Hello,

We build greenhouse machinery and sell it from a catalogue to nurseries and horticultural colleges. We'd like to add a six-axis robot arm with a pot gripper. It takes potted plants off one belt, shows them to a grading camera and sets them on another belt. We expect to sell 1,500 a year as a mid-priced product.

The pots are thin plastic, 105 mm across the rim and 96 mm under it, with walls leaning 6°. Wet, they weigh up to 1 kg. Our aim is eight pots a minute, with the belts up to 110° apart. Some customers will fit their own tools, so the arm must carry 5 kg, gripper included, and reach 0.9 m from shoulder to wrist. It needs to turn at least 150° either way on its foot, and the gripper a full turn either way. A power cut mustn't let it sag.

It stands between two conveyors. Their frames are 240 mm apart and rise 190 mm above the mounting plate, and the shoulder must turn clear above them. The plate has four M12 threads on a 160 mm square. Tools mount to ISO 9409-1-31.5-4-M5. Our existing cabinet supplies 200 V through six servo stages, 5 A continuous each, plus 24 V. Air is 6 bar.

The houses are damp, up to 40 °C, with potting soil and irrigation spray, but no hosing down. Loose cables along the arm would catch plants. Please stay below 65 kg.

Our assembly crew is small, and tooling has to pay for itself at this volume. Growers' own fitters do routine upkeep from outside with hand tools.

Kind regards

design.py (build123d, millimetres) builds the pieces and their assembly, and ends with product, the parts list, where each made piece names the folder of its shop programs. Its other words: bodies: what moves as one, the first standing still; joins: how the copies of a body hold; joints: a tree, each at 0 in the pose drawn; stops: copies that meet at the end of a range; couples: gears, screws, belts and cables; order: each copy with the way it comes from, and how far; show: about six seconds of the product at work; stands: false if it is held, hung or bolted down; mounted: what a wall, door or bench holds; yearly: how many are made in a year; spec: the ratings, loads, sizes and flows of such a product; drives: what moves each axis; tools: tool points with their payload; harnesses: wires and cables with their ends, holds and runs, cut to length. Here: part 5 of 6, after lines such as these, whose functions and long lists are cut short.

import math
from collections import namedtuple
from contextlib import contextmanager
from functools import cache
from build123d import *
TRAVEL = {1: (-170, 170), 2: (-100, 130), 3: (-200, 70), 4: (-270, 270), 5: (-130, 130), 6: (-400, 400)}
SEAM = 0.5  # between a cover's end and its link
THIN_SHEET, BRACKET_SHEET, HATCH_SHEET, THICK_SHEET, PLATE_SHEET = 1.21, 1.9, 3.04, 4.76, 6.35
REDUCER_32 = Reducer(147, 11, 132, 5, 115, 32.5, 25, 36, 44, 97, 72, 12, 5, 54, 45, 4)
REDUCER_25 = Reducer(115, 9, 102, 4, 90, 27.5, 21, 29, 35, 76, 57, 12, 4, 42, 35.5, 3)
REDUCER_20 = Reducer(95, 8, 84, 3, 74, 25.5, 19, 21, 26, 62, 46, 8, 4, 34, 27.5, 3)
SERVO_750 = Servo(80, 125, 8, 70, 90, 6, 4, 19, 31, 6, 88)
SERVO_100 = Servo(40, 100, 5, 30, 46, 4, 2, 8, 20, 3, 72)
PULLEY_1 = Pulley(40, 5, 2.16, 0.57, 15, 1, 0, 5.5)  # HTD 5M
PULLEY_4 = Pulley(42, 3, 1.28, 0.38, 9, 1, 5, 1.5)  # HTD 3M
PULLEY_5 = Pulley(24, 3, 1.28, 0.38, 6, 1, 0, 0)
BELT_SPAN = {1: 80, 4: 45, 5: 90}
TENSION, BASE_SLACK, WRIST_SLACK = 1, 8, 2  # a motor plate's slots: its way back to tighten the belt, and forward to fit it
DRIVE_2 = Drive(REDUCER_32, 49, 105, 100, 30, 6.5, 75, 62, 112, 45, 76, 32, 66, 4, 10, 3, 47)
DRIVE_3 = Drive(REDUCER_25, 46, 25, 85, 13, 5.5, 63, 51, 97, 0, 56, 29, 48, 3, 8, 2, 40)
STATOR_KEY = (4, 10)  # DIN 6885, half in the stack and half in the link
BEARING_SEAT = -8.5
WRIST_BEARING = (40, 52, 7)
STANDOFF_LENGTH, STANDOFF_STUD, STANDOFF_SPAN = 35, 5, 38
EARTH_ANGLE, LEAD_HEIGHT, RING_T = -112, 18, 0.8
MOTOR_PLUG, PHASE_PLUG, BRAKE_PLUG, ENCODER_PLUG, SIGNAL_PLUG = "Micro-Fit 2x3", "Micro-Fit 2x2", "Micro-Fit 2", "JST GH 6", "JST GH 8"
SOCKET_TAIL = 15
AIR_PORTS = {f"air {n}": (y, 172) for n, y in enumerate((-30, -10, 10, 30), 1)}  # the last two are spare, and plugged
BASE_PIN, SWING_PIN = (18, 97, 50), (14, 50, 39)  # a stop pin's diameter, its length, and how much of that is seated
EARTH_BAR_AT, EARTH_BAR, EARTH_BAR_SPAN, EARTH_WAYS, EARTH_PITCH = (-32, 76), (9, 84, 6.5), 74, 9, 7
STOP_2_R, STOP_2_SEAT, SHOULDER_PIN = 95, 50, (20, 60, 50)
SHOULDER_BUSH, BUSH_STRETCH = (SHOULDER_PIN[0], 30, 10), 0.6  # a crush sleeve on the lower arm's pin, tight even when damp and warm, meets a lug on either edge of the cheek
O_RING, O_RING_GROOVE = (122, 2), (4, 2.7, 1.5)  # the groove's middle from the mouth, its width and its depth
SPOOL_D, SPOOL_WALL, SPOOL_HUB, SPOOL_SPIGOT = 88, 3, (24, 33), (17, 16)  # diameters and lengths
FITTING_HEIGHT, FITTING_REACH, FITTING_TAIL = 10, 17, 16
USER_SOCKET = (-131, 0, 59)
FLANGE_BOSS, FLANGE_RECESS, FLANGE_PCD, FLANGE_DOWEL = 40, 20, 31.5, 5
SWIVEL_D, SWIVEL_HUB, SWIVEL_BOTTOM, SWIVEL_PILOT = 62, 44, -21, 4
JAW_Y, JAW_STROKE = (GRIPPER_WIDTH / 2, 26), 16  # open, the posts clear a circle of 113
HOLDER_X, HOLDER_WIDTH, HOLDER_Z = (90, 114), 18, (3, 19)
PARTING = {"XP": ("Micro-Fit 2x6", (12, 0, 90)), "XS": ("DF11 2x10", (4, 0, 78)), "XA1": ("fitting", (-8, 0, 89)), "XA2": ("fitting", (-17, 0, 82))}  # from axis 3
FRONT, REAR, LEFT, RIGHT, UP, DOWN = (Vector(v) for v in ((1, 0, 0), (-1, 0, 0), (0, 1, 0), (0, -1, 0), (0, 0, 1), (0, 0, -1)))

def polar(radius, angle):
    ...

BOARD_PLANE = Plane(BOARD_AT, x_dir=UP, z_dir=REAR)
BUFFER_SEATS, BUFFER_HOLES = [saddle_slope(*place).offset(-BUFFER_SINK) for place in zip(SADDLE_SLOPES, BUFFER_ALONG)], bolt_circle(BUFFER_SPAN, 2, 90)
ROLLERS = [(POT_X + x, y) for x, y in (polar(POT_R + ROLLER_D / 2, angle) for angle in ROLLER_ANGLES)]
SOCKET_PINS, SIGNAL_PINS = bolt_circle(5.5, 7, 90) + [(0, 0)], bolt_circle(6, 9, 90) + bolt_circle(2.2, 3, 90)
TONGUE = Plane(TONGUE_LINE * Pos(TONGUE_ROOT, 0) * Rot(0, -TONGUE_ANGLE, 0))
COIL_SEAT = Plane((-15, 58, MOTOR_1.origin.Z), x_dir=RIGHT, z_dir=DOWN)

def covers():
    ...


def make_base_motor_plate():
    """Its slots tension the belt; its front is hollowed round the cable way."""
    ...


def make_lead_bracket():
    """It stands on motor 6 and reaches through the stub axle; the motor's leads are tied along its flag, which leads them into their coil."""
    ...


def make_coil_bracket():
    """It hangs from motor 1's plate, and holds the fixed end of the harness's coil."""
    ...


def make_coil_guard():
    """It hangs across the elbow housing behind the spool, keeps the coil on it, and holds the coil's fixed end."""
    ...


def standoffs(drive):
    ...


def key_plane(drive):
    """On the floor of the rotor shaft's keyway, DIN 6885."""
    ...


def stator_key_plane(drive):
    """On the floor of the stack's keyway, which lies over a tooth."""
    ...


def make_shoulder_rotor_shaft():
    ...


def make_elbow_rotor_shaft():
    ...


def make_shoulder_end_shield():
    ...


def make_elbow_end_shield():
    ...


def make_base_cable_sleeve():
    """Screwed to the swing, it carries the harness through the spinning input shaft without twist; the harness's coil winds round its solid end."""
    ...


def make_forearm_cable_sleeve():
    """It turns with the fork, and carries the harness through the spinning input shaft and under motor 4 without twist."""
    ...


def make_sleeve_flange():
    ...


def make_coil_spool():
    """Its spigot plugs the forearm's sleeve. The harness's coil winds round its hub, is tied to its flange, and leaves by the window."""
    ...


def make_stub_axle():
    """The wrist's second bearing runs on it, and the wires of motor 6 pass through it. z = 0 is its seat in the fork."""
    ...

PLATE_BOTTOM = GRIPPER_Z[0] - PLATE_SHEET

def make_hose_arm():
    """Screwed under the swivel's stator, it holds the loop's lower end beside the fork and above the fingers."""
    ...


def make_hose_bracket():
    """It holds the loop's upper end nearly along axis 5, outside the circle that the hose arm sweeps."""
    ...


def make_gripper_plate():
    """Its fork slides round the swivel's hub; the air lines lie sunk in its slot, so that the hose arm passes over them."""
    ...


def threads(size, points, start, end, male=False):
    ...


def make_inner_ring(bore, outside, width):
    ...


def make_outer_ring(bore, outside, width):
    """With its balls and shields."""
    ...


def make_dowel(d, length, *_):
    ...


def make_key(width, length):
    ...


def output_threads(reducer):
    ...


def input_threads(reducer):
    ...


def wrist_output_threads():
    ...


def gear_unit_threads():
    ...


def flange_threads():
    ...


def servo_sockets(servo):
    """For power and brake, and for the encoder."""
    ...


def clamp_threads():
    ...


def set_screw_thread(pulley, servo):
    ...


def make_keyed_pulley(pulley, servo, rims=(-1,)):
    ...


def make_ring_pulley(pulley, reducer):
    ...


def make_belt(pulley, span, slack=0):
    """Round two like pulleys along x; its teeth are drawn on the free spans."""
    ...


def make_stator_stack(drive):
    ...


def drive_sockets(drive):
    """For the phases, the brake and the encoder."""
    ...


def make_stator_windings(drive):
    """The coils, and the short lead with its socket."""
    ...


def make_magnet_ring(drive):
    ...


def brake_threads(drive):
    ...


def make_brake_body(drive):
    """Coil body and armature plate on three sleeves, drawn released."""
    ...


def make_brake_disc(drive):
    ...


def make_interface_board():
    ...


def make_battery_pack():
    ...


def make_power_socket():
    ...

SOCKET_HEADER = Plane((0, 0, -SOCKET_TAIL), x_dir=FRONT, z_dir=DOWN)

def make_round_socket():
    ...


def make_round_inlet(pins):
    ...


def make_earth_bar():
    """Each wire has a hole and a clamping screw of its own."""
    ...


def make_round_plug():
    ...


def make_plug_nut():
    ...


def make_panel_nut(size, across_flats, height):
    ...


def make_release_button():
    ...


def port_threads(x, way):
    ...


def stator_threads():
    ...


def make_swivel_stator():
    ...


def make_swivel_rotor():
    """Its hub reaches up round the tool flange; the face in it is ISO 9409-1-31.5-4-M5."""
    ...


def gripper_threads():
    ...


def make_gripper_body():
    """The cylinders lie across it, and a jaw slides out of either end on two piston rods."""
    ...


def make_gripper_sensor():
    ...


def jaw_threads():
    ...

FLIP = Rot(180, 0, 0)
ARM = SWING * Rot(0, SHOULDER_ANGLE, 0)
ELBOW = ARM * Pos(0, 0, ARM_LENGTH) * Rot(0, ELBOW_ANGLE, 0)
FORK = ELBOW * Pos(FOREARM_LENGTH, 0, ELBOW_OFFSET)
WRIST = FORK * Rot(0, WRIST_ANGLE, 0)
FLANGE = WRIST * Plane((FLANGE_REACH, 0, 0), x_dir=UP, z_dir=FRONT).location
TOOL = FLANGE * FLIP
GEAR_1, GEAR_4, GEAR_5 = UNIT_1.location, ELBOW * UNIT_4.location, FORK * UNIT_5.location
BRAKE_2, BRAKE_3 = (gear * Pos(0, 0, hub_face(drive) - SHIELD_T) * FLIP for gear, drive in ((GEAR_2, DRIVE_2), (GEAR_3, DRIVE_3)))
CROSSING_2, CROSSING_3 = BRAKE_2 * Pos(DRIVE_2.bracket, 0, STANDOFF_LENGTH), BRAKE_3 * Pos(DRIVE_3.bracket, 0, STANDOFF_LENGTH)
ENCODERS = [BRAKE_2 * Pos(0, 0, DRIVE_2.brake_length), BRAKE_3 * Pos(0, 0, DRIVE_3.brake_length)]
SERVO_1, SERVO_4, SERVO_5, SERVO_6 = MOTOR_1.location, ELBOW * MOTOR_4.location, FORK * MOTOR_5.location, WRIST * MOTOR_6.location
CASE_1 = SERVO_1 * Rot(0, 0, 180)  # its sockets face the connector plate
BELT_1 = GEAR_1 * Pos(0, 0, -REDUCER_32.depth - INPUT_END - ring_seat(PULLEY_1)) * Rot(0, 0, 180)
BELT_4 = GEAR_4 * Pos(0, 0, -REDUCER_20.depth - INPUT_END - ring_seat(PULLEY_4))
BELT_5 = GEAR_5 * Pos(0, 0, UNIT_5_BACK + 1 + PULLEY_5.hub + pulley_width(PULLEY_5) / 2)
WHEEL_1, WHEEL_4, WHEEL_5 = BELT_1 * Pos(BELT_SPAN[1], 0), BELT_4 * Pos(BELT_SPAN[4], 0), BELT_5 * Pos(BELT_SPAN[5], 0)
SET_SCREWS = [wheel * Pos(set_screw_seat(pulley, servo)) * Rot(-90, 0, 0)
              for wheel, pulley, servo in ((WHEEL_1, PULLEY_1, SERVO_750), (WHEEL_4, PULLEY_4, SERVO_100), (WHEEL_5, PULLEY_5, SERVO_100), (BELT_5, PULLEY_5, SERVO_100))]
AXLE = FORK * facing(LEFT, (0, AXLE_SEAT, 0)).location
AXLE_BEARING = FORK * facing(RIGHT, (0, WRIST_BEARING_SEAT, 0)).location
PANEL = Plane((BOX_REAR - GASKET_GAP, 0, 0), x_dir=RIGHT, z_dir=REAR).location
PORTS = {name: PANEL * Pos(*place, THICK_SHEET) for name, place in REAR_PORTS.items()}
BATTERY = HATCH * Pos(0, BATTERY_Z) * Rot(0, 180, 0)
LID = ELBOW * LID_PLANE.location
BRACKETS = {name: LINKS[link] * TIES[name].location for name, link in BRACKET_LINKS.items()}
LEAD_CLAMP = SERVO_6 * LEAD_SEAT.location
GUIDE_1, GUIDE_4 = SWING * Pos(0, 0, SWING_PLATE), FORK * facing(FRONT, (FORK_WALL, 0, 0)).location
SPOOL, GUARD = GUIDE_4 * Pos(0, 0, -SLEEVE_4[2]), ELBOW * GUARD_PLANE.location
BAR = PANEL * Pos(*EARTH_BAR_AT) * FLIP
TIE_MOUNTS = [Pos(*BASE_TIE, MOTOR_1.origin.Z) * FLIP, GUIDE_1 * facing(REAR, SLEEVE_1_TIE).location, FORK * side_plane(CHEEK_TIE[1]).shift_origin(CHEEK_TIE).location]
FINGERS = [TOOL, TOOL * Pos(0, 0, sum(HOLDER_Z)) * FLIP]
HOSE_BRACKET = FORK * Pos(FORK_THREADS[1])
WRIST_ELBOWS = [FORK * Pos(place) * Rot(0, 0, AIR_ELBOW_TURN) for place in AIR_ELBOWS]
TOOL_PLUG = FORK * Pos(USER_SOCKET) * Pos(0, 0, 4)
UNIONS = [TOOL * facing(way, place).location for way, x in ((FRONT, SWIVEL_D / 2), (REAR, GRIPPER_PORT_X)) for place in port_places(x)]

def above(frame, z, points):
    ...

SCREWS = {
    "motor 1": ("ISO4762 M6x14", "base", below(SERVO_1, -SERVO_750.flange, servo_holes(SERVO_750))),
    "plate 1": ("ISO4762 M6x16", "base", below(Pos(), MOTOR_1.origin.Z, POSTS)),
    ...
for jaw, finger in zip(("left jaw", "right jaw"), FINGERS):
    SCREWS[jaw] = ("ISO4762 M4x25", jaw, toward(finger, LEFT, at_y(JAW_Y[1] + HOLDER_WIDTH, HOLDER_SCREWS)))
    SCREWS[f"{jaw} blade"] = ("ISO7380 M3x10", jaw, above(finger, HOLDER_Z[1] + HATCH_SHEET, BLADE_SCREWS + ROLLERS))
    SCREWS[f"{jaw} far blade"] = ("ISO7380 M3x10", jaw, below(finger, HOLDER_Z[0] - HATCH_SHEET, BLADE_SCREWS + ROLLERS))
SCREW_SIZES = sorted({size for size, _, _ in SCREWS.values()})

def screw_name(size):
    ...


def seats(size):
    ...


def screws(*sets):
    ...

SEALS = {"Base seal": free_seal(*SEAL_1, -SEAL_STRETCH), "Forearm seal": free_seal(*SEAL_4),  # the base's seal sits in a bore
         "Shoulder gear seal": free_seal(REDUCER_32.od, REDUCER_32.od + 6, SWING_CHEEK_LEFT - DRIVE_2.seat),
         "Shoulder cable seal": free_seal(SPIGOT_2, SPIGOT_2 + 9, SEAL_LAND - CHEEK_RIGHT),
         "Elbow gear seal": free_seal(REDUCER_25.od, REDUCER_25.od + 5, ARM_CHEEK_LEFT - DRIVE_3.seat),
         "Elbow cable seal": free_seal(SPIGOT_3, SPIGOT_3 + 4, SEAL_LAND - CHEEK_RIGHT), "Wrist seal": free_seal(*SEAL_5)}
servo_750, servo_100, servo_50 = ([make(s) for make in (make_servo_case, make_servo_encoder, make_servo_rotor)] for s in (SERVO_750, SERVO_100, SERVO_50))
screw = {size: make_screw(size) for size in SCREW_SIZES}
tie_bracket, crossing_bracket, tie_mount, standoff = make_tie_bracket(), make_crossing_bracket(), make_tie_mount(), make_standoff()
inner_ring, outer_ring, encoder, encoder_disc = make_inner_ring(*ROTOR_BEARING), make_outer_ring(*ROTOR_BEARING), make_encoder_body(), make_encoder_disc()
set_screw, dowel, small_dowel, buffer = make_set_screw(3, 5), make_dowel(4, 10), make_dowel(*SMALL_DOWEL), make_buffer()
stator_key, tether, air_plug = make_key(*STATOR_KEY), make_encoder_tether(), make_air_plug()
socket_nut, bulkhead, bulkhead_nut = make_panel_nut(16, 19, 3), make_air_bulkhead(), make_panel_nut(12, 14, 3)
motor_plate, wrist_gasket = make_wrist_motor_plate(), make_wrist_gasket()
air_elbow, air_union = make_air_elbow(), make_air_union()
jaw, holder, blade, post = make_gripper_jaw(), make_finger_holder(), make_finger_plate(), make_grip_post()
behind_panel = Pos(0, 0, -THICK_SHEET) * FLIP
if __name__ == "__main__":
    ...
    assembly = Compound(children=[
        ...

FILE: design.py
        *[place * servo_100[0] for place in (SERVO_4, SERVO_5)],  # Servo 100 W case
        *[place * servo_100[1] for place in (SERVO_4, SERVO_5)],  # Servo 100 W encoder
        *[place * Rot(0, 0, -90) * servo_100[2] for place in (SERVO_4, SERVO_5)],  # Servo 100 W rotor
        SERVO_6 * servo_50[0],  # Servo 50 W case-1
        SERVO_6 * servo_50[1],  # Servo 50 W encoder-1
        SERVO_6 * servo_50[2],  # Servo 50 W rotor-1
        SERVO_1 * make_base_motor_plate(),  # Base motor plate-1
        *[place * motor_plate for place in (SERVO_4, SERVO_5)],  # Wrist motor plate
        WHEEL_1 * make_keyed_pulley(PULLEY_1, SERVO_750),  # Base motor pulley-1
        BELT_1 * make_ring_pulley(PULLEY_1, REDUCER_32),  # Base ring pulley-1
        BELT_1 * make_belt(PULLEY_1, BELT_SPAN[1], BASE_SLACK),  # Base belt-1
        WHEEL_4 * make_keyed_pulley(PULLEY_4, SERVO_100),  # Forearm motor pulley-1
        BELT_4 * make_ring_pulley(PULLEY_4, REDUCER_20),  # Forearm ring pulley-1
        BELT_4 * make_belt(PULLEY_4, BELT_SPAN[4]),  # Forearm belt-1
        WHEEL_5 * make_keyed_pulley(PULLEY_5, SERVO_100, (1, -1)),  # Wrist motor pulley-1
        BELT_5 * make_keyed_pulley(PULLEY_5, SERVO_100),  # Wrist driven pulley-1
        BELT_5 * make_belt(PULLEY_5, BELT_SPAN[5]),  # Wrist belt-1
        *[place * set_screw for place in SET_SCREWS],  # Set screw
        BRAKE_2 * make_stator_stack(DRIVE_2),  # Shoulder stator-1
        BRAKE_2 * make_stator_windings(DRIVE_2),  # Shoulder windings-1
        BRAKE_2 * make_magnet_ring(DRIVE_2),  # Shoulder rotor-1
        BRAKE_2 * make_shoulder_rotor_shaft(),  # Shoulder rotor shaft-1
        BRAKE_2 * key_plane(DRIVE_2).location * make_key(DRIVE_2.key, DRIVE_2.brake_bore),  # Shoulder key-1
        BRAKE_2 * make_shoulder_end_shield(),  # Shoulder end shield-1
        BRAKE_2 * make_brake_body(DRIVE_2),  # Shoulder brake-1
        BRAKE_2 * make_brake_disc(DRIVE_2),  # Shoulder brake disc-1
        BRAKE_3 * make_stator_stack(DRIVE_3),  # Elbow stator-1
        BRAKE_3 * make_stator_windings(DRIVE_3),  # Elbow windings-1
        BRAKE_3 * make_magnet_ring(DRIVE_3),  # Elbow rotor-1
        BRAKE_3 * make_elbow_rotor_shaft(),  # Elbow rotor shaft-1
        BRAKE_3 * key_plane(DRIVE_3).location * make_key(DRIVE_3.key, DRIVE_3.brake_bore),  # Elbow key-1
        BRAKE_3 * make_elbow_end_shield(),  # Elbow end shield-1
        BRAKE_3 * make_brake_body(DRIVE_3),  # Elbow brake-1
        BRAKE_3 * make_brake_disc(DRIVE_3),  # Elbow brake disc-1
        *[place * stator_key_plane(drive).location * stator_key for place, drive in ((BRAKE_2, DRIVE_2), (BRAKE_3, DRIVE_3))],  # Stator key
        *[place * Pos(0, 0, BEARING_SEAT) * inner_ring for place in (BRAKE_2, BRAKE_3)],  # Rotor bearing inner ring
        *[place * Pos(0, 0, BEARING_SEAT) * outer_ring for place in (BRAKE_2, BRAKE_3)],  # Rotor bearing outer ring
        *[place * encoder for place in ENCODERS],  # Encoder
        *[place * encoder_disc for place in ENCODERS],  # Encoder disc
        *[place * tether for place in ENCODERS],  # Encoder tether
        AXLE * make_stub_axle(),  # Stub axle-1
        AXLE_BEARING * make_inner_ring(*WRIST_BEARING),  # Wrist bearing inner ring-1
        AXLE_BEARING * make_outer_ring(*WRIST_BEARING),  # Wrist bearing outer ring-1
        GUIDE_1 * make_base_cable_sleeve(),  # Base cable sleeve-1
        COIL_SEAT.location * make_coil_bracket(),  # Coil bracket-1
        GUIDE_4 * make_forearm_cable_sleeve(),  # Forearm cable sleeve-1
        GUIDE_4 * make_sleeve_flange(),  # Sleeve flange-1
        SPOOL * make_coil_spool(),  # Coil spool-1
        GUARD * make_coil_guard(),  # Coil guard-1
        *[place * tie_bracket for place in BRACKETS.values()],  # Tie bracket
        LEAD_CLAMP * make_lead_bracket(),  # Lead bracket-1
        *[place * crossing_bracket for place in (CROSSING_2, CROSSING_3)],  # Crossing bracket
        *[place * standoff for place in above(BRAKE_2, 0, standoffs(DRIVE_2)) + above(BRAKE_3, 0, standoffs(DRIVE_3))],  # Standoff
        *[place * tie_mount for place in TIE_MOUNTS],  # Tie mount
        ARM * BOARD_PLANE.location * make_interface_board(),  # Interface board-1
        BATTERY * make_battery_pack(),  # Battery pack-1
        PORTS["power"] * make_power_socket(),  # Power socket-1
        BAR * make_earth_bar(),  # Earth bar-1
        PORTS["signal"] * make_round_inlet(SIGNAL_PINS),  # Signal inlet-1
        PORTS["user"] * make_round_inlet(SOCKET_PINS),  # User inlet-1
        FORK * Pos(USER_SOCKET) * make_round_socket(),  # Round socket-1
        *[PORTS[port] * behind_panel * socket_nut for port in ("signal", "user")],  # Socket nut
        PORTS["brakes"] * make_release_button(),  # Brake release button-1
        PORTS["brakes"] * behind_panel * make_panel_nut(7, 10, 2),  # Button nut-1
        *[PORTS[port] * bulkhead for port in AIR_PORTS],  # Air bulkhead
        *[PORTS[port] * behind_panel * bulkhead_nut for port in AIR_PORTS],  # Bulkhead nut
        *[PORTS[port] * air_plug for port in ("air 3", "air 4")],  # Air plug
        *[place * air_elbow for place in WRIST_ELBOWS],  # Wrist air elbow
        TOOL_PLUG * make_round_plug(),  # Tool plug-1
        TOOL_PLUG * make_plug_nut(),  # Tool plug ring-1
        HOSE_BRACKET * make_hose_bracket(),  # Hose bracket-1
        TOOL * make_hose_arm(),  # Hose arm-1
        FLANGE * Pos(FLANGE_PCD / 2, 0, -6) * make_dowel(FLANGE_DOWEL, 12),  # Flange dowel-1
        TOOL * make_swivel_stator(),  # Swivel stator-1
        TOOL * make_swivel_rotor(),  # Swivel rotor-1
        TOOL * Pos(0, 0, PLATE_BOTTOM) * make_gripper_plate(),  # Gripper plate-1
        TOOL * make_gripper_body(),  # Gripper body-1
        TOOL * make_gripper_sensor(),  # Gripper sensor-1
        *[place * air_union for place in UNIONS],  # Air union
        *[place * jaw for place in FINGERS],  # Gripper jaw
        *[place * holder for place in FINGERS],  # Finger holder
        *[place * Pos(0, 0, z) * blade for place in FINGERS for z in (HOLDER_Z[0] - HATCH_SHEET, HOLDER_Z[1])],  # Finger plate
        *[TOOL * Pos(x, side * y, HOLDER_Z[0]) * post for side in (1, -1) for x, y in ROLLERS],  # Grip post
        *[place * screw["ISO4762 M2.5x6"] for _, place in seats("ISO4762 M2.5x6")],  # Cap screw M2.5x6
        *[place * screw["ISO4762 M3x8"] for _, place in seats("ISO4762 M3x8")],  # Cap screw M3x8
        *[place * screw["ISO4762 M3x10"] for _, place in seats("ISO4762 M3x10")],  # Cap screw M3x10
        *[place * screw["ISO4762 M3x12"] for _, place in seats("ISO4762 M3x12")],  # Cap screw M3x12
        *[place * screw["ISO4762 M3x14"] for _, place in seats("ISO4762 M3x14")],  # Cap screw M3x14
        *[place * screw["ISO4762 M3x20"] for _, place in seats("ISO4762 M3x20")],  # Cap screw M3x20
        *[place * screw["ISO4762 M3x35"] for _, place in seats("ISO4762 M3x35")],  # Cap screw M3x35
        *[place * screw["ISO4762 M4x8"] for _, place in seats("ISO4762 M4x8")],  # Cap screw M4x8
        *[place * screw["ISO4762 M4x10"] for _, place in seats("ISO4762 M4x10")],  # Cap screw M4x10
        *[place * screw["ISO4762 M4x12"] for _, place in seats("ISO4762 M4x12")],  # Cap screw M4x12
        *[place * screw["ISO4762 M4x16"] for _, place in seats("ISO4762 M4x16")],  # Cap screw M4x16
        *[place * screw["ISO4762 M4x25"] for _, place in seats("ISO4762 M4x25")],  # Cap screw M4x25
        *[place * screw["ISO4762 M4x40"] for _, place in seats("ISO4762 M4x40")],  # Cap screw M4x40
        *[place * screw["ISO4762 M5x12"] for _, place in seats("ISO4762 M5x12")],  # Cap screw M5x12
        *[place * screw["ISO4762 M5x16"] for _, place in seats("ISO4762 M5x16")],  # Cap screw M5x16
        *[place * screw["ISO4762 M5x20"] for _, place in seats("ISO4762 M5x20")],  # Cap screw M5x20
        *[place * screw["ISO4762 M5x40"] for _, place in seats("ISO4762 M5x40")],  # Cap screw M5x40
        *[place * screw["ISO4762 M6x14"] for _, place in seats("ISO4762 M6x14")],  # Cap screw M6x14
        *[place * screw["ISO4762 M6x16"] for _, place in seats("ISO4762 M6x16")],  # Cap screw M6x16
        *[place * screw["ISO4762 M8x12"] for _, place in seats("ISO4762 M8x12")],  # Cap screw M8x12
        *[place * screw["ISO7380 M3x6"] for _, place in seats("ISO7380 M3x6")],  # Button screw M3x6
        *[place * screw["ISO7380 M3x8"] for _, place in seats("ISO7380 M3x8")],  # Button screw M3x8
        *[place * screw["ISO7380 M3x10"] for _, place in seats("ISO7380 M3x10")],  # Button screw M3x10
        *[place * screw["ISO7380 M4x6"] for _, place in seats("ISO7380 M4x6")],  # Button screw M4x6
        *[place * screw["ISO7380 M4x10"] for _, place in seats("ISO7380 M4x10")],  # Button screw M4x10
        *[place * screw["ISO7380 M5x8"] for _, place in seats("ISO7380 M5x8")],  # Button screw M5x8
    ])


# ---------------------------------------------------------------- Product

def point(frame, *place):
    return [round(c, 3) for c in (frame * Pos(*place)).position]


def heading(frame, way=UP, length=1):
    return [round(c * length, 5) for c in (frame * Pos(way)).position - frame.position]


def copies(name, *numbers):
    return [f"{name}-{n}" for n in numbers]


def one(*names):
    return [f"{name}-1" for name in names]


def made(material, finish, *names):
    return {name: {"folder": name.lower().replace(" ", "_"), "material": material, "finish": finish} for name in names}


def bought(name, material, finish, grams, tapped=()):
    return {"bought": name, "material": material, "finish": finish, "grams": grams, **({"threads": tapped} if tapped else {})}


def reducer_pieces(size, name, grams, housing=(), output=(), shaft=(), finish="grey steel"):
    return {f"Reducer {size} housing": bought(name, "alloy steel", finish, grams[0], housing), f"Reducer {size} output": bought(name, "bearing steel", "bright steel", grams[1], output),
            f"Reducer {size} input": bought(name, "alloy steel", "bright steel", grams[2], shaft)}


def hollow_reducer_pieces(size, rating, reducer, grams):
    return reducer_pieces(size, f"strain wave reducer, size {size} with hollow shaft and output pilot, {rating}, bore {reducer.bore}", grams, (), output_threads(reducer), input_threads(reducer))


def servo_pieces(watts, torque, grams, tapped=()):
    name = f"AC servo motor {watts} W, 200 V, {torque} N m, 6000 rpm, with 24 V brake and absolute bus encoder"
    return {f"Servo {watts} W case": bought(name, "aluminium and laminated steel", "black paint", grams[0], tapped), f"Servo {watts} W encoder": bought(name, "PBT", "#b02820 plastic", grams[1]),
            f"Servo {watts} W rotor": bought(name, "steel with magnets", "bright steel", grams[2])}


def drive_pieces(joint, drive, torque, motor_grams, brake_torque, brake_grams):
    motor = f"frameless torque motor {drive.stator} x {drive.stack} with keyed stack, bore {drive.rotor}, {torque} N m, 200 V winding, 5000 rpm"
    brake = f"spring-applied holding brake with keyed hub and socket, {brake_torque} N m, 24 V, bore {drive.brake_bore}, {drive.brake} x {drive.brake_length}"
    return {f"{joint} stator": bought(motor, "laminated silicon steel", "steel", motor_grams[0]), f"{joint} windings": bought(motor, "copper, potted", "copper", motor_grams[1]),
            f"{joint} rotor": bought(motor, "steel ring with neodymium magnets", "nickel", motor_grams[2]),
            f"{joint} brake": bought(brake, "mild steel S235", "zinc steel", brake_grams[0], brake_threads(drive)),
            f"{joint} brake disc": bought(brake, "steel hub, aluminium disc with linings", "black linings", brake_grams[1]),
            f"{joint} key": key_piece(drive.key, drive.brake_bore)}


def pulley_piece(pulley, rims, bore, grams, tapped=()):
    hub = "with keyway" if tapped else "drilled to order"
    return bought(f"timing pulley HTD {pulley.pitch}M, {pulley.teeth} teeth, {pulley.belt} mm belt, {rims}, bore {bore}, {hub}", "aluminium", "aluminium", grams, tapped)


def pin_piece(d, length, _):
    return bought(f"hardened dowel pin {d} m6 x {length}, steel, DIN 6325", "hardened steel, 60 HRC", "ground steel", round(d * d * length / 162, 1))


def bush_piece(bore, outside, length):
    return bought(f"polyamide spacer bush {bore - BUSH_STRETCH:g} x {outside} x {length}, to press on a {bore} mm pin", "PA6", "black plastic", round((outside**2 - bore**2) * length / 1120, 1))


def key_piece(width, length):
    return bought(f"parallel key DIN6885 A {width} x {width} x {length}, steel C45", "steel C45", "bright steel", round(width**2 * length / 135, 2))


def inlet_piece(pins):
    return bought(f"M12 panel plug with a keyed header behind, screened, sealed, A-coded, {pins} pins, M16 x 1.5, 30 V, 1 A", "brass, nickel plated", "nickel", 24,
                  threads(16, [(0, 0)], 0, -SOCKET_TAIL, True))


def belt_piece(pulley, span, grams):
    length = 2 * span + pulley.teeth * pulley.pitch
    return bought(f"timing belt round-tooth {pulley.pitch} mm, {pulley.belt} wide, endless, {length} long, {length // pulley.pitch} teeth", "rubber CR", "black rubber", grams)


WHITE = "#dcddd8 paint"
GRIPPER = f"pneumatic parallel gripper actuator, wide opening, two pistons a jaw, bore 10, stroke {2 * JAW_STROKE}, 6 bar, with two jaw switches and a piloted check valve in the closing line"
SWIVEL = "rotary union with slip ring for a robot flange ISO 9409-1-31.5, endless, 2 air passages for 4 mm tube, 10 bar, 4 tracks with leads, 24 V, 1 A"
TOOL_CONNECTOR = "cable plug M12 A with knurled coupling ring and conduit boot, 8 pins, angled 35 degrees, 30 V, 2 A"
ENCODER = "absolute multi-turn encoder 34 mm with its own bearings and a leaf tether, blind bore 6, 23 bit, 5 V, RS-485 bus"
PIECES = {
    **made("aluminium A356", WHITE, "Base", "Swing", "Swing cable housing", "Lower arm", "Arm cable housing", "Elbow housing", "Extender", "Wrist fork", "Wrist body", *covers()),  # T6
    **made("rubber NBR", "dark grey rubber", "Shoulder cable gasket", "Shoulder gear gasket", "Elbow cable gasket", "Elbow gear gasket", "Lid gasket", "Wrist gasket",
           "Bottom gasket", "Connector gasket", "Floor gasket", "Belt hatch gasket"),
    **made("foam", "dark grey rubber", "Lid strip", "Shoulder strip", "Elbow strip", "Hatch gasket"),
    **made("steel DC01", WHITE, "Bottom plate", "Battery hatch", "Floor cover", "Crotch plate", "Wrist hatch"),
    **made("steel DC01", "black paint", "Belt hatch", "Hose arm"),
    **made("mild steel S235", WHITE, "Connector plate"),
    **made("steel DC01", "zinc steel", "Tie bracket", "Crossing bracket", "Lead bracket", "Coil bracket", "Coil guard"),
    **made("mild steel S235", "zinc steel", "Base motor plate", "Wrist motor plate"),
    **made("steel C45", "blackened steel", "Shoulder rotor shaft", "Elbow rotor shaft", "Shoulder end shield", "Elbow end shield"),
    **made("structural steel S355", "blackened steel", "Base stop pin"),
    **made("acetal (POM)", "white plastic", "Base cable sleeve", "Coil spool"),
    **made("acetal (POM)", "black plastic", "Grip post"),
    **made("aluminium 6061-T6", "anodised aluminium", "Stub axle", "Gripper plate", "Finger holder"),
    **made("stainless steel 303", "stainless steel", "Tool flange"),
    **made("stainless steel 304", "stainless steel", "Finger plate", "Forearm cable sleeve", "Sleeve flange", "Hose bracket"),
    **made("FR4", "green", "Interface board"),
    **hollow_reducer_pieces(32, "100 to 1, high torque type, 178 N m", REDUCER_32, (3060, 900, 400)),
    **hollow_reducer_pieces(25, "100 to 1, high torque type, 87 N m", REDUCER_25, (1428, 420, 200)),
    **hollow_reducer_pieces(20, "80 to 1, 34 N m", REDUCER_20, (938, 276, 120)),
    **reducer_pieces(17, "strain wave reducer, flat unit 17 with input shaft, 80 to 1, 15 N m", (400, 100, 50), output=wrist_output_threads()),
    **reducer_pieces(14, "strain wave reducer, gearhead 14, 50 to 1, 5.4 N m", (290, 145, 55), gear_unit_threads(), flange_threads(), finish="blackened steel"),
    **servo_pieces(750, 2.39, (2150, 80, 670)),
    **servo_pieces(100, 0.32, (480, 35, 135)),
    **servo_pieces(50, 0.16, (400, 35, 105), clamp_threads()),
    **drive_pieces("Shoulder", DRIVE_2, 4.2, (510, 319, 317), 5.2, (597, 53)),
    **drive_pieces("Elbow", DRIVE_3, 1.4, (164, 170, 120), 1.5, (305, 25)),
    "Encoder": bought(ENCODER, "PBT", "#b02820 plastic", 16),
    "Encoder disc": bought(ENCODER, "aluminium", "aluminium", 4),
    "Encoder tether": {**bought(ENCODER, "stainless spring steel 301", "stainless steel", 1), "flexible": True},
    "Lid label": bought("self-adhesive warning label 60 x 40, polyester, printed: lock off the power before opening", "PET", "#f2c200 plastic", 0.7),
    "Stator key": key_piece(*STATOR_KEY),
    "Rotor bearing inner ring": {"bought": "BEARING 6901"},
    "Rotor bearing outer ring": {"bought": "BEARING 6901"},
    "Wrist bearing inner ring": bought("thin section bearing 40 x 52 x 7, radial, sealed, 3.4 kN", "bearing steel", "ground steel", 13),
    "Wrist bearing outer ring": bought("thin section bearing 40 x 52 x 7, radial, sealed, 3.4 kN", "bearing steel", "ground steel", 19),
    "Base motor pulley": pulley_piece(PULLEY_1, "one rim", SERVO_750.shaft, 130, set_screw_thread(PULLEY_1, SERVO_750)),
    "Base ring pulley": pulley_piece(PULLEY_1, "one rim", REDUCER_32.bore, 70),
    "Forearm motor pulley": pulley_piece(PULLEY_4, "one rim", SERVO_100.shaft, 42, set_screw_thread(PULLEY_4, SERVO_100)),
    "Forearm ring pulley": pulley_piece(PULLEY_4, "one rim", REDUCER_20.bore, 24),
    "Wrist motor pulley": pulley_piece(PULLEY_5, "two rims", SERVO_100.shaft, 12, set_screw_thread(PULLEY_5, SERVO_100)),
    "Wrist driven pulley": pulley_piece(PULLEY_5, "one rim", SERVO_100.shaft, 11, set_screw_thread(PULLEY_5, SERVO_100)),
    "Base belt": belt_piece(PULLEY_1, BELT_SPAN[1], 20),
    "Forearm belt": belt_piece(PULLEY_4, BELT_SPAN[4], 5),
    "Wrist belt": belt_piece(PULLEY_5, BELT_SPAN[5], 4),
    **{name: bought(f"axial lip seal {bore:g} x {outside:g} x {height:g}, NBR", "rubber NBR", "black rubber", round(bore * height / 100)) for name, (bore, outside, height) in SEALS.items()},
    "Extender seal": bought(f"O-ring {O_RING[0]} x {O_RING[1]}, NBR 70", "rubber NBR", "black rubber", 1.5),
    "Swing stop pin": pin_piece(*SWING_PIN),
    "Shoulder stop pin": pin_piece(*SHOULDER_PIN),
    "Dowel": {"bought": "ISO2338 4x10"},
    "Small dowel": {"bought": "ISO2338 3x8"},
    "Flange dowel": {"bought": "ISO2338 5x12"},
    "Shoulder stop sleeve": bush_piece(*SHOULDER_BUSH),
    "Elbow buffer": bought("urethane stop pad 30 x 20 x 9 with two sunk washers for M3, 90 Shore A", "TPU", "black rubber", 6.5),
    "Belt hatch washer": bought("large or penny washer ISO7093 M5, 15 x 1, zinc steel", "steel", "zinc steel", 1.2),
    "Set screw": {"bought": "ISO4026 M3x5"},
    "Standoff": bought("male-female hexagon standoff M4 x 35 + 5, 7 across flats, steel", "steel", "zinc steel", 11,
                       threads(4, [(0, 0)], 0, -STANDOFF_STUD, True) + threads(4, [(0, 0)], STANDOFF_LENGTH, STANDOFF_LENGTH - 8)),
    "Tie mount": bought("screw-on cable tie mount 16 x 10, M4", "PA6", "white plastic", 0.7),
    "Battery pack": bought("encoder backup battery pack 3.6 V, two AA lithium cells in a holder, with lead", "ABS", "#2a55a8 plastic", 48),
    "Power socket": bought("heavy-duty connector 10 B, 42 crimp pins and a leading earth contact, bulkhead housing, 250 V, 10 A", "aluminium and polycarbonate", "grey paint", 190),
    "Earth bar": bought(f"earth terminal bar 9 x 6.5, {EARTH_WAYS} ways, two fixing holes", "brass", "brass", 38),
    "Signal inlet": inlet_piece(len(SIGNAL_PINS)),
    "User inlet": inlet_piece(len(SOCKET_PINS)),
    "Round socket": bought("M12 panel socket with a keyed header behind, sealed, A-coded, 8 pins, M16 x 1.5, 30 V, 1 A", "brass, nickel plated", "nickel", 21,
                           threads(16, [(0, 0)], 0, -SOCKET_TAIL, True) + threads(12, [(0, 0)], 4, -5)),
    "Socket nut": bought("panel nut M16 x 1.5", "brass, nickel plated", "nickel", 2.8, threads(16, [(0, 0)], 0, 3)),
    "Tool plug": bought(TOOL_CONNECTOR, "PA6", "black plastic", 16),
    "Tool plug ring": bought(TOOL_CONNECTOR, "brass, nickel plated", "nickel", 22, threads(12, [(0, 0)], 0, -8.5, True)),
    "Brake release button": bought("panel push button M7, momentary, 24 V, 1 A", "brass, nickel plated", "nickel", 5, threads(7, [(0, 0)], 0, -8, True)),
    "Button nut": bought("panel nut M7 x 0.75", "brass, nickel plated", "nickel", 0.8, threads(7, [(0, 0)], 0, 2)),
    "Air bulkhead": bought("push-in bulkhead union M12 x 1, 4 mm tube, 10 bar", "brass, nickel plated", "nickel", 20, threads(12, [(0, 0)], 0, -12, True)),
    "Bulkhead nut": bought("panel nut M12 x 1", "brass, nickel plated", "nickel", 1.5, threads(12, [(0, 0)], 0, 3)),
    "Air plug": bought("blanking plug for 4 mm push-in fittings", "PBT", "black plastic", 0.5),
    "Wrist air elbow": bought("push-in bulkhead elbow M10 x 1, 4 mm tube, swivelling, 10 bar", "brass, nickel plated", "nickel", 20, threads(10, [(0, 0)], 0, -8, True)),
    "Air union": bought("straight push-in fitting M5 with hexagon socket, 4 mm tube, 10 bar", "brass and PBT", "black plastic", 3, threads(5, [(0, 0)], 0, -4, True)),
    "Swivel stator": bought(SWIVEL, "aluminium", "dark grey paint", 45, stator_threads()),
    "Swivel rotor": bought(SWIVEL, "aluminium", "grey steel", 120, port_threads(SWIVEL_D / 2, REAR)),
    "Gripper body": bought(GRIPPER, "aluminium", "anodised aluminium", 90, gripper_threads()),
    "Gripper sensor": bought(GRIPPER, "PA6", "black plastic", 6),
    "Gripper jaw": bought(GRIPPER, "steel", "bright steel", 45, jaw_threads()),
    **{screw_name(size): {"bought": size, "finish": "black zinc steel"} for size in SCREW_SIZES},  # 12.9, button heads 10.9; thread locker locks them and seals through holes
}

BODIES = {
    "base": one("Base"),
    "motor 1": one("Servo 750 W rotor", "Base motor pulley", "Set screw"),
    "input 1": one("Reducer 32 input", "Base ring pulley"),
    "swing": [*one("Swing", "Swing cable housing", "Shoulder cable cover", "Shoulder cable gasket", "Shoulder gear cover", "Shoulder gear gasket", "Floor cover", "Floor gasket",
                   "Shoulder strip", "Swing stop pin", "Base cable sleeve", "Tie bracket"), *copies("Reducer 32 output", 1, 2), *copies("Dowel", 1, 2, 7, 8), "Tie mount-2"],
    "arm": [*one("Lower arm", "Arm cable housing", "Elbow cable cover", "Elbow cable gasket", "Elbow gear cover", "Elbow gear gasket", "Battery hatch", "Hatch gasket", "Battery pack",
                 "Interface board", "Shoulder gear seal", "Shoulder cable seal", "Shoulder stator", "Shoulder windings", "Shoulder end shield", "Shoulder brake",
                 "Rotor bearing outer ring", "Encoder", "Encoder tether", "Stator key", "Crossing bracket", "Reducer 25 output", "Elbow strip", "Shoulder stop pin", "Shoulder stop sleeve"),
            "Reducer 32 housing-2", *copies("Standoff", 1, 2), *copies("Dowel", 3, 4, 9), *copies("Tie bracket", 2, 3), *copies("Elbow buffer", 1, 2)],
    "rotor 2": [*one("Shoulder rotor shaft", "Shoulder rotor", "Shoulder key", "Shoulder brake disc", "Rotor bearing inner ring", "Encoder disc"), "Reducer 32 input-2"],
    "elbow": [*one("Elbow housing", "Extender", "Elbow lid", "Lid gasket", "Lid strip", "Lid label", "Elbow gear seal", "Elbow cable seal", "Forearm seal", "Elbow stator", "Elbow windings",
                   "Elbow end shield", "Elbow brake", "Reducer 25 housing", "Reducer 20 housing", "Servo 100 W case", "Servo 100 W encoder", "Wrist motor plate", "Forearm belt"),
              "Extender seal-1", "Rotor bearing outer ring-2", "Encoder-2", "Encoder tether-2", "Stator key-2", "Crossing bracket-2",
              "Tie bracket-4", "Coil guard-1", *copies("Standoff", 3, 4), *copies("Dowel", 5, 6, 11, 12)],
    "rotor 3": [*one("Elbow rotor shaft", "Elbow rotor", "Elbow key", "Elbow brake disc", "Reducer 25 input"), "Rotor bearing inner ring-2", "Encoder disc-2"],
    "motor 4": [*one("Servo 100 W rotor", "Forearm motor pulley"), "Set screw-2"],
    "input 4": one("Reducer 20 input", "Forearm ring pulley"),
    "fork": [*one("Wrist fork", "Wrist belt cover", "Wrist cable cover", "Crotch plate", "Forearm cable sleeve", "Sleeve flange", "Coil spool", "Reducer 20 output",
                  "Reducer 17 housing", "Wrist belt", "Stub axle", "Wrist bearing inner ring", "Round socket", "Tool plug", "Tool plug ring", "Hose bracket"), "Dowel-10", *copies("Wrist seal", 1, 2),
             "Servo 100 W case-2", "Servo 100 W encoder-2", "Wrist motor plate-2", "Tie bracket-5", "Tie mount-3", *copies("Wrist air elbow", 1, 2), *copies("Wrist gasket", 1, 2)],
    "motor 5": ["Servo 100 W rotor-2", "Wrist motor pulley-1", "Set screw-3"],
    "input 5": ["Reducer 17 input-1", "Wrist driven pulley-1", "Set screw-4"],

    "wrist": one("Wrist body", "Reducer 17 output", "Wrist bearing outer ring", "Reducer 14 housing", "Servo 50 W case", "Servo 50 W encoder", "Small dowel", "Lead bracket", "Wrist hatch",
                 "Swivel stator", "Hose arm"),
    "motor 6": one("Servo 50 W rotor", "Reducer 14 input"),
    "flange": [*one("Tool flange", "Reducer 14 output", "Flange dowel", "Swivel rotor", "Gripper plate", "Gripper body", "Gripper sensor"), *copies("Air union", 1, 2, 3, 4)],
    "left jaw": ["Gripper jaw-1", "Finger holder-1", *copies("Finger plate", 1, 2), *copies("Grip post", 1, 2), *copies("Small dowel", 2, 3)],
    "right jaw": ["Gripper jaw-2", "Finger holder-2", *copies("Finger plate", 3, 4), *copies("Grip post", 3, 4), *copies("Small dowel", 4, 5)],
}


def put(names, frame=Pos(), way=UP, travel=150):
    return {"put": names, "from": heading(frame, way), "travel": travel}


def led_in(names, frame, *moves):
    return {"put": names, "path": [heading(frame, move) for move in moves]}


def tighten(*sets, travel=150):
    return put(screws(*sets), SCREWS[sets[0]][2][0], UP, travel)


def group(name, first, *steps):
    return {"group": name, "steps": [{"put": first}, *steps]}


def reducer_unit(size, n=1):
    return [f"Reducer {size} {part}-{n}" for part in ("housing", "output", "input")]


def servo_unit(watts, n=1):
    return [f"Servo {watts} W {part}-{n}" for part in ("case", "encoder", "rotor")]


def motor_group(axis, plate, servo, frame, joint, n, *more):
    return group(f"motor {axis}", [plate], put(servo, frame, DOWN), tighten(f"motor {axis}"), put([f"{joint} motor pulley-1"], frame),
                 put([f"Set screw-{n}"], SET_SCREWS[n - 1]), *more)


def belt_steps(axis, joint, frame, slack, aside):
    """The belt is hung on the ring pulley. The motor's pulley enters it slack, and is drawn back until the span sounds its note."""
    return [put([f"{joint} belt-1"], frame, DOWN), led_in([f"@motor {axis}"], frame, slack, DOWN * 25, aside, DOWN * 175), tighten(f"plate {axis}")]


def drive_groups(axis, joint, reducer, brake, n):
    """The bearing is pressed on the bare shaft by its inner ring, up to the shoulder; the end shield later slides over its outer ring."""
    return [group(f"rotor {axis}", one(f"{joint} rotor shaft"), put([f"Rotor bearing inner ring-{n}", f"Rotor bearing outer ring-{n}"], brake),
                  put(one(f"{joint} rotor"), brake, DOWN), put(reducer, brake, DOWN), tighten(f"input {axis}")),
            group(f"stator {axis}", one(f"{joint} stator", f"{joint} windings"), put([f"Stator key-{n}"], brake))]


def drive_steps(axis, joint, brake, n):
    return [put([f"@stator {axis}"], brake, DOWN), put([f"@rotor {axis}"], brake, DOWN, 200), tighten(f"gear {axis}"),
            put(one(f"{joint} end shield"), brake), tighten(f"shield {axis}"), tighten(f"earth {axis}"), led_in(one(f"{joint} key"), brake, FRONT * 5, UP * 100),
            put(one(f"{joint} brake", f"{joint} brake disc"), brake), tighten(f"brake {axis}"),
            put([f"Encoder-{n}", f"Encoder disc-{n}", f"Encoder tether-{n}"], brake), tighten(f"hub {axis}", f"encoder {axis}"),
            put(copies("Standoff", 2 * n - 1, 2 * n), brake),
            put(one(f"{joint} gear seal"), brake, DOWN), put(one(f"{joint} cable seal"), brake), put([f"Dowel-{axis + 6}"], brake, DOWN)]


def bracket_steps(name):
    return [put([f"Tie bracket-{list(BRACKETS).index(name) + 1}"], BRACKETS[name], DOWN if name == "elbow" else UP), tighten(f"{name} bracket")]


def cover_steps(gasket, cover, *sets):
    seat = SCREWS[sets[0]][2][0]
    return [put([gasket], seat), put([cover], seat), tighten(*sets)]


ORDER = [
    {"put": ["Base-1"]},
    motor_group(1, "Base motor plate-1", servo_unit(750), SERVO_1, "Base", 1, put(one("Coil bracket"), way=DOWN), tighten("coil bracket"), tighten("earth 1"),
                put(["Tie mount-1"], way=DOWN), tighten("base mount")),
    group("gear 1", reducer_unit(32), put(one("Base ring pulley"), way=DOWN), tighten("input 1"), put(["Dowel-7"])),
    put(["@gear 1"]), tighten("gear 1"), *belt_steps(1, "Base", SERVO_1, FRONT * BASE_SLACK, FRONT * 5),
    *[put(one(name), way=LEFT) for name in ("Belt hatch gasket", "Belt hatch", "Belt hatch washer")], tighten("belt hatch"), tighten("bonding", "base plug"),
    put(one("Base stop pin")), put(one("Base seal")),
    group("swing", one("Swing"), put(one("Swing stop pin"), way=DOWN), put(copies("Dowel", 1, 2), way=RIGHT)),
    put(["@swing"]), tighten("output 1", travel=300), put(one("Base cable sleeve"), travel=500), tighten("sleeve 1", travel=300),
    *[led_in(names, Pos(), REAR * 16, DOWN * 150) for names in (["Tie mount-2"], screws("coil mount"))],
    *[led_in(one(name), Pos(), UP * 30, RIGHT * 200) for name in ("Floor gasket", "Floor cover")], tighten("floor cover", travel=250),

    *drive_groups(2, "Shoulder", reducer_unit(32, 2), BRAKE_2, 1),
    group("lower arm", one("Lower arm"), put(one("Shoulder stop pin"), way=LEFT),
          *drive_steps(2, "Shoulder", BRAKE_2, 1), put(copies("Dowel", 3, 4), way=RIGHT), put(one("Shoulder stop sleeve"), way=LEFT),
          *[step for n, seat in enumerate(BUFFER_SEATS, 1) for step in (put([f"Elbow buffer-{n}"], ARM * seat.location), tighten(f"buffer {n}"))],
          *bracket_steps("column"), put(one("Interface board"), ARM, REAR), tighten("board")),
    put(["@lower arm"], way=RIGHT, travel=250), tighten("output 2"),
    put(one("Swing cable housing"), way=RIGHT), tighten("swing housing"), *bracket_steps("swing"), tighten("swing earth"),

    *drive_groups(3, "Elbow", reducer_unit(25), BRAKE_3, 2),
    group("elbow", one("Elbow housing"), *drive_steps(3, "Elbow", BRAKE_3, 2), put(copies("Dowel", 5, 6), ELBOW, FRONT), put(copies("Dowel", 11, 12), LID), *bracket_steps("elbow")),
    put(["@elbow"], way=RIGHT, travel=250), tighten("output 3"),
    put(one("Arm cable housing"), way=RIGHT), tighten("arm housing"), *bracket_steps("arm"),
    # the crossing brackets cover the phase plugs, and are slid under the harness once it is plugged
    *[step for n, brake in enumerate((BRAKE_2, BRAKE_3), 1) for step in (led_in([f"Crossing bracket-{n}"], brake, UP * 2, REAR * 3, UP * 100), tighten(f"crossing {n + 1}"))],

    motor_group(4, "Wrist motor plate-1", servo_unit(100), SERVO_4, "Forearm", 2),
    group("gear 4", reducer_unit(20), put(one("Forearm ring pulley"), GEAR_4, DOWN), tighten("input 4"), put(["Dowel-10"], GEAR_4)),
    group("extender", one("Extender"), put(["@gear 4"], GEAR_4), tighten("gear 4"), *belt_steps(4, "Forearm", SERVO_4, LEFT * WRIST_SLACK, RIGHT * WRIST_SLACK)),
    put(one("Extender seal"), GEAR_4), put(["@extender"], GEAR_4), tighten("extender"), put(one("Forearm seal"), GEAR_4),
    group("forearm sleeve", one("Forearm cable sleeve"), put(one("Sleeve flange"), GUIDE_4)),
    put(one("Wrist fork"), GEAR_4), tighten("output 4", travel=250), put(["@forearm sleeve"], GEAR_4, UP, 450), tighten("sleeve 4", travel=250), *bracket_steps("fork"),
    put(["Tie mount-3"], way=RIGHT), tighten("cheek mount"),
    led_in(one("Coil spool"), ELBOW, REAR * (SPOOL_SPIGOT[1] + SEAM), UP * 150), tighten("spool"), put(one("Coil guard"), ELBOW), tighten("guard"), tighten("fork plug"),
    put(one("Round socket"), FORK), put(copies("Wrist air elbow", 1, 2), FORK), put(one("Crotch plate"), GEAR_4), tighten("crotch"),

    group("wrist", one("Wrist body"), put(one("Wrist hatch"), WRIST, DOWN), tighten("wrist hatch")),
    group("gear 5", reducer_unit(17), put(one("Wrist seal", "Small dowel"), way=RIGHT)),
    put(["@wrist"], GEAR_4), put(["@gear 5"], way=LEFT), tighten("gear 5"), tighten("output 5"),
    group("axle", one("Stub axle"), put(["Wrist seal-2"], way=LEFT), put(one("Wrist bearing inner ring", "Wrist bearing outer ring"), way=LEFT)),
    put(["@axle"], way=RIGHT), tighten("axle"),
    put(["Wrist driven pulley-1"], way=LEFT), put(["Set screw-4"], SET_SCREWS[3]),
    motor_group(5, "Wrist motor plate-2", servo_unit(100, 2), SERVO_5, "Wrist", 3),
    # with the motor pushed forward, the endless belt is hooked behind its pulley's rim and wound on to the driven one
    put(["@motor 5"], way=LEFT), {"put": one("Wrist belt"), "in_place": "wound"}, tighten("plate 5"),
    group("drive 6", reducer_unit(14), put(servo_unit(50), SERVO_6, DOWN), tighten("motor 6")),
    put(["@drive 6"], FLANGE), tighten("gear 6", travel=60), put(one("Tool flange"), FLANGE, UP, 60), tighten("output 6", travel=60),
    put(one("Lead bracket"), way=RIGHT), tighten("lead bracket"),

    group("connector plate", one("Connector plate"), put([*one("Power socket", "Brake release button", "Signal inlet", "User inlet"), *copies("Air bulkhead", 1, 2, 3, 4)], PANEL),
          tighten("power socket"), put(["Button nut-1", *copies("Socket nut", 1, 2), *copies("Bulkhead nut", 1, 2, 3, 4)], PANEL, DOWN),
          put(copies("Air plug", 1, 2), PANEL), put(one("Earth bar"), BAR), tighten("earth bar")),
    *cover_steps("Connector gasket-1", "@connector plate", "panel"),
    *cover_steps("Bottom gasket-1", "Bottom plate-1", "bottom"),
    group("hatch", one("Battery hatch"), put(one("Battery pack"), BATTERY), tighten("battery")),
    *cover_steps("Hatch gasket-1", "@hatch", "hatch"),
    group("shoulder cover", one("Shoulder gear cover"), put(one("Shoulder strip"), way=DOWN)),
    *cover_steps("Shoulder gear gasket-1", "@shoulder cover", "shoulder gear cover"), tighten("swing plug"),
    *cover_steps("Shoulder cable gasket-1", "Shoulder cable cover-1", "shoulder cable cover"),
    group("elbow cover", one("Elbow gear cover"), put(one("Elbow strip"), ARM, DOWN)),
    *cover_steps("Elbow gear gasket-1", "@elbow cover", "elbow gear cover"),
    *cover_steps("Elbow cable gasket-1", "Elbow cable cover-1", "elbow cable cover"),
    group("lid", one("Elbow lid"), put(one("Lid strip"), LID, FRONT), put(one("Lid label"), LID)),
    *cover_steps("Lid gasket-1", "@lid", "lid"), tighten("elbow plug"), tighten("gauge plug"),
    *cover_steps("Wrist gasket-1", "Wrist belt cover-1", "wrist belt cover"),
    *cover_steps("Wrist gasket-2", "Wrist cable cover-1", "wrist cable cover"),

    *[group(jaw, [f"Finger holder-{n}"], put([f"Finger plate-{2 * n - 1}"], FINGERS[n - 1], DOWN), put(copies("Grip post", 2 * n - 1, 2 * n), FINGERS[n - 1]),
            tighten(f"{jaw} far blade"), put([f"Finger plate-{2 * n}"], FINGERS[n - 1]), tighten(f"{jaw} blade")) for n, jaw in ((1, "left jaw"), (2, "right jaw"))],
    group("gripper", one("Gripper plate"), put(["Gripper body-1", *copies("Gripper jaw", 1, 2)]), tighten("gripper"), put(one("Gripper sensor")), tighten("sensor"),
          put(copies("Air union", 3, 4), way=REAR, travel=20), put(copies("Small dowel", 2, 3), way=LEFT), put(copies("Small dowel", 4, 5), way=RIGHT),
          put(["@left jaw"], way=LEFT), tighten("left jaw"), put(["@right jaw"], way=RIGHT), tighten("right jaw")),
    group("tool", one("Swivel rotor", "Swivel stator"), put(one("Hose arm"), way=RIGHT), tighten("hose arm"), put(copies("Air union", 1, 2), way=FRONT),
          put(["@gripper"], way=FRONT), tighten("gripper plate")),
    put(one("Flange dowel"), FLANGE, UP, 60), put(["@tool"], FLANGE, UP, 80), tighten("swivel", travel=60),
    put(one("Hose bracket"), FORK, UP, 60), tighten("hose bracket", travel=60), put(one("Tool plug", "Tool plug ring"), FORK, UP, 60),
]


# The cabinet holds the six servo stages, the 24 V supply and the stop circuit, which takes off the motors' torque and the brakes' current.
#   200 V, three phases a motor: power socket to motor 1 (4.2 A), 2 (5 A, the lasting limit of its stage), 3 (2.6 A), 4 and 5 (1.1 A), 6 (0.9 A), each with its own earth wire
#   earth: the socket's leading contact to a bar on the bare inside of the connector plate; from the bar a wire to the base, to the swing and to each motor
#   24 V brakes: power socket, a pair to each, 0.3 to 0.54 A; the release button on the connector plate calls them through the signal inlet
#   24 V, 0.15 A: signal inlet to J1 of the interface board, which makes 5 V, 0.4 A for the encoders and 3.3 V for itself
#   encoders: 1 and 2 on J2, 3 and 4 on J3, 5 and 6 on J4; 3.6 V from the battery on J5, through a fuse and a diode, keeps their counts
#   every bus is a twisted pair in a screened cable with a 300 V jacket; the screens meet the lower arm through the board's screws
#   tool: eight cores from the user inlet to the socket on the wrist, for the two jaw switches; a 5/2 valve in the cell works the jaws at 6 bar through two 4 mm lines
#   the swivel on the tool flange takes both lines and the switches' four cores across axis 6
# The wrist has a harness of its own, which plugs into the arm's under the elbow lid.
# Axes 1 to 5 are crossed in coils, which wind and unwind like a torsion spring; the stretches along axes 1 and 4 are tied to the turning link at both ends.

def plugged(copy, by, frame, **more):
    return {"on": copy, "by": by, "at": point(frame), "out": heading(frame), "row": heading(frame, FRONT), **more}


def servo_ends(axis, case, frame, servo, **more):
    power, encoder = (frame * plane.location for plane in servo_sockets(servo))
    return {f"M{axis}": plugged(case, MOTOR_PLUG, power, **more), f"E{axis}": plugged(case, ENCODER_PLUG, encoder, **more)}


def earth_end(copy, screw, way):
    seat = SCREWS[screw][2][0]
    return {"on": copy, "by": "ring M4", "at": point(seat, 0, 0, -RING_T), "out": heading(seat, way), "row": heading(seat)}


def drive_ends(axis, joint, brake, drive):
    phases, coil, encoder = (brake * plane.location for plane in drive_sockets(drive))
    return {f"M{axis}": plugged(f"{joint} windings-1", PHASE_PLUG, phases), f"B{axis}": plugged(f"{joint} brake-1", BRAKE_PLUG, coil),
            f"E{axis}": plugged(f"Encoder-{axis - 1}", ENCODER_PLUG, encoder), f"PE{axis}": earth_end(f"{joint} end shield-1", f"earth {axis}", Vector(polar(1, EARTH_ANGLE + 100)))}


def header(copy, frame):
    return plugged(copy, SIGNAL_PLUG, frame * SOCKET_HEADER.location, keyed="marker sleeve")


def parting_ends(way, other):
    """One harness's halves of the inline pairs in the elbow housing."""
    return {name: {"by": by, "body": "elbow", "mates": f"{other}.{name}", "at": point(ELBOW, place), "out": heading(ELBOW, way), "row": heading(ELBOW, FRONT)}
            for name, (by, place) in PARTING.items()}


def hose_end(copy, frame, *place, way=DOWN):
    return {"on": copy, "by": "fitting", "at": point(frame, *place), "out": heading(frame, way)}


def lead_end(copy, place, way):
    return {"on": copy, "by": "mould", "at": point(TOOL, place), "out": heading(TOOL, way)}


def tied(copy, frame, place, along):
    return {"tie": copy, "at": point(frame, *place), "along": heading(frame, along)}


def bracket_tie(name, place, along):
    return tied(f"Tie bracket-{list(BRACKETS).index(name) + 1}", BRACKETS[name], place, along)


def tongue_tie(copy, crossing):
    return {**tied(copy, crossing * TONGUE.location, (16, 0, 8.1), REAR), "after": copy}


def run(start, length, end, frame=Pos(), *places, cover=None):
    via = [start, length, *[point(frame, *place) for place in places], end]
    return {"via": via, "cover": cover} if cover else via


def wound(*rows):
    """Points round z, about 45 degrees apart, between rows of radius, angle and height; the first and last row are left out."""
    points = []
    for a, b in zip(rows, rows[1:]):
        count = max(round(abs(b[1] - a[1]) / 45), 1)
        points += [[u + (v - u) * k / count for u, v in zip(a, b)] for k in range(count)]
    return [(*polar(radius, angle), z) for radius, angle, z in points[1:]]


def wire(net, start, end, gauge, colour, amps=0):
    return [net, start, end, f"AWG{gauge} PTFE flex {colour}", amps]


def pins(end, first=1):
    return [f"{end}.{first + k}" for k in range(6)]


def motor_wires(n, starts, ends):
    gauge, amps, brake_amps = ((20, 4.2, 0.42), (20, 5, 0.54), (22, 2.6, 0.38), (24, 1.1, 0.3), (24, 1.1, 0.3), (24, 0.9, 0.3))[n - 1]
    cores = [(f"U{n}", gauge, "brown", amps), (f"V{n}", gauge, "black", amps), (f"W{n}", gauge, "grey", amps), ("PE", gauge, "green-yellow", 0),
             (f"BRAKE{n}+", 26, "orange", brake_amps), (f"BRAKE{n}-", 26, "blue", brake_amps)]
    return [wire(net, start, end, *rest) for start, end, (net, *rest) in zip(starts, ends, cores)]


def arm_wires():
    wires = [wire("PE", f"bar.{k}", f"{end}.1", gauge, "green-yellow") for k, (end, gauge) in enumerate((("PE socket", 16), ("PE1", 18), ("PE swing", 20)), 7)]
    for n in TRAVEL:
        starts, ends = pins("power", 6 * n - 5), pins(f"M{n}") if n < 5 else pins("XP", 6 * n - 29)
        starts[3] = f"bar.{n}"
        if n in (2, 3):
            ends[3:] = f"PE{n}.1", f"B{n}.1", f"B{n}.2"
        wires += motor_wires(n, starts, ends)
    return wires + [wire(f"RELEASE{k}", f"signal.{5 + k}", f"button.{k}", 28, "yellow", 0.01) for k in (1, 2)]


def cable(kind, d, cores, start, end, first=1, last=1):
    """First and last are the pins of its first core at either end."""
    return {"kind": kind, "d": d, "from": start, "to": end, "cores": [[net, str(first + k), str(last + k), *rest] for k, (net, *rest) in enumerate(cores)]}


def encoder_cable(n, *ends):
    bus = ("12", "34", "56")[(n - 1) // 2]
    cores = [("+5V", "red", 0.07), ("GND", "black", 0.07), (f"A{bus}", "white", 0.02), (f"B{bus}", "violet", 0.02), ("VBAT", "pink", 0.001), ("SCREEN", "grey", 0)]
    return cable("3x2x0.06 screened twisted-pair robot cable, FEP", 2.8, cores, *ends)


def host_cable():
    cores = [("+24V", "red", 0.15), ("GND", "black", 0.15), ("AH", "white", 0.02), ("BH", "violet", 0.02), ("SCREEN", "grey", 0)]
    return cable("2x2x0.08 screened twisted-pair robot cable, FEP", 2.8, cores, "signal", "J1")


def user_cable(*ends):
    colours = ("white", "brown", "green", "yellow", "grey", "pink", "blue", "red")
    return cable("8x0.08 robot cable, FEP", 3.2, [(f"USER{k}", colour, 0.5) for k, colour in enumerate(colours, 1)], *ends)


def hoses(start, end, colour=""):
    return [{"kind": f"PU hose 4x2.5{colour}", "d": 4, "from": f"{start}{n}", "to": f"{end}{n}"} for n in (1, 2)]


ARM_HARNESS = {
    "name": "Arm", "after": "Tie bracket-3",
    "ends": {
        # crimp contacts that click into the power socket's insert from behind
        "power": plugged("Connector plate-1", "heavy-duty 42", PORTS["power"] * Pos(0, 0, -8) * FLIP, drawn="Power socket-1", amps=10, fitted_in_place=True),
        "PE socket": plugged("Power socket-1", "ferrule", PORTS["power"] * Pos(0, 25, -8) * FLIP),
        "bar": plugged("Earth bar-1", "ferrule", BAR * Pos(0, 0, EARTH_BAR[2]) * Rot(0, 0, 90), pitch=EARTH_PITCH),
        "signal": header("Signal inlet-1", PORTS["signal"]), "user": header("User inlet-1", PORTS["user"]),
        "button": plugged("Brake release button-1", "solder", PORTS["brakes"] * Pos(0, 0, -14) * FLIP, pitch=3),
        **{f"air in {n}": hose_end(f"Air bulkhead-{n}", PORTS[f"air {n}"], 0, 0, -FITTING_TAIL) for n in (1, 2)},
        "PE1": earth_end("Base motor plate-1", "earth 1", REAR), "PE swing": earth_end("Swing cable housing-1", "swing earth", REAR),
        **servo_ends(1, "Servo 750 W case-1", CASE_1, SERVO_750), **drive_ends(2, "Shoulder", BRAKE_2, DRIVE_2), **drive_ends(3, "Elbow", BRAKE_3, DRIVE_3),
        **servo_ends(4, "Servo 100 W case-1", SERVO_4, SERVO_100, after="Coil guard-1"), **parting_ends(RIGHT, "Wrist"),
        **{ref: {"board": "Interface board-1", "ref": ref, "keyed": "marker sleeve"} for ref in ("J1", "J2", "J3", "J4")},
    },
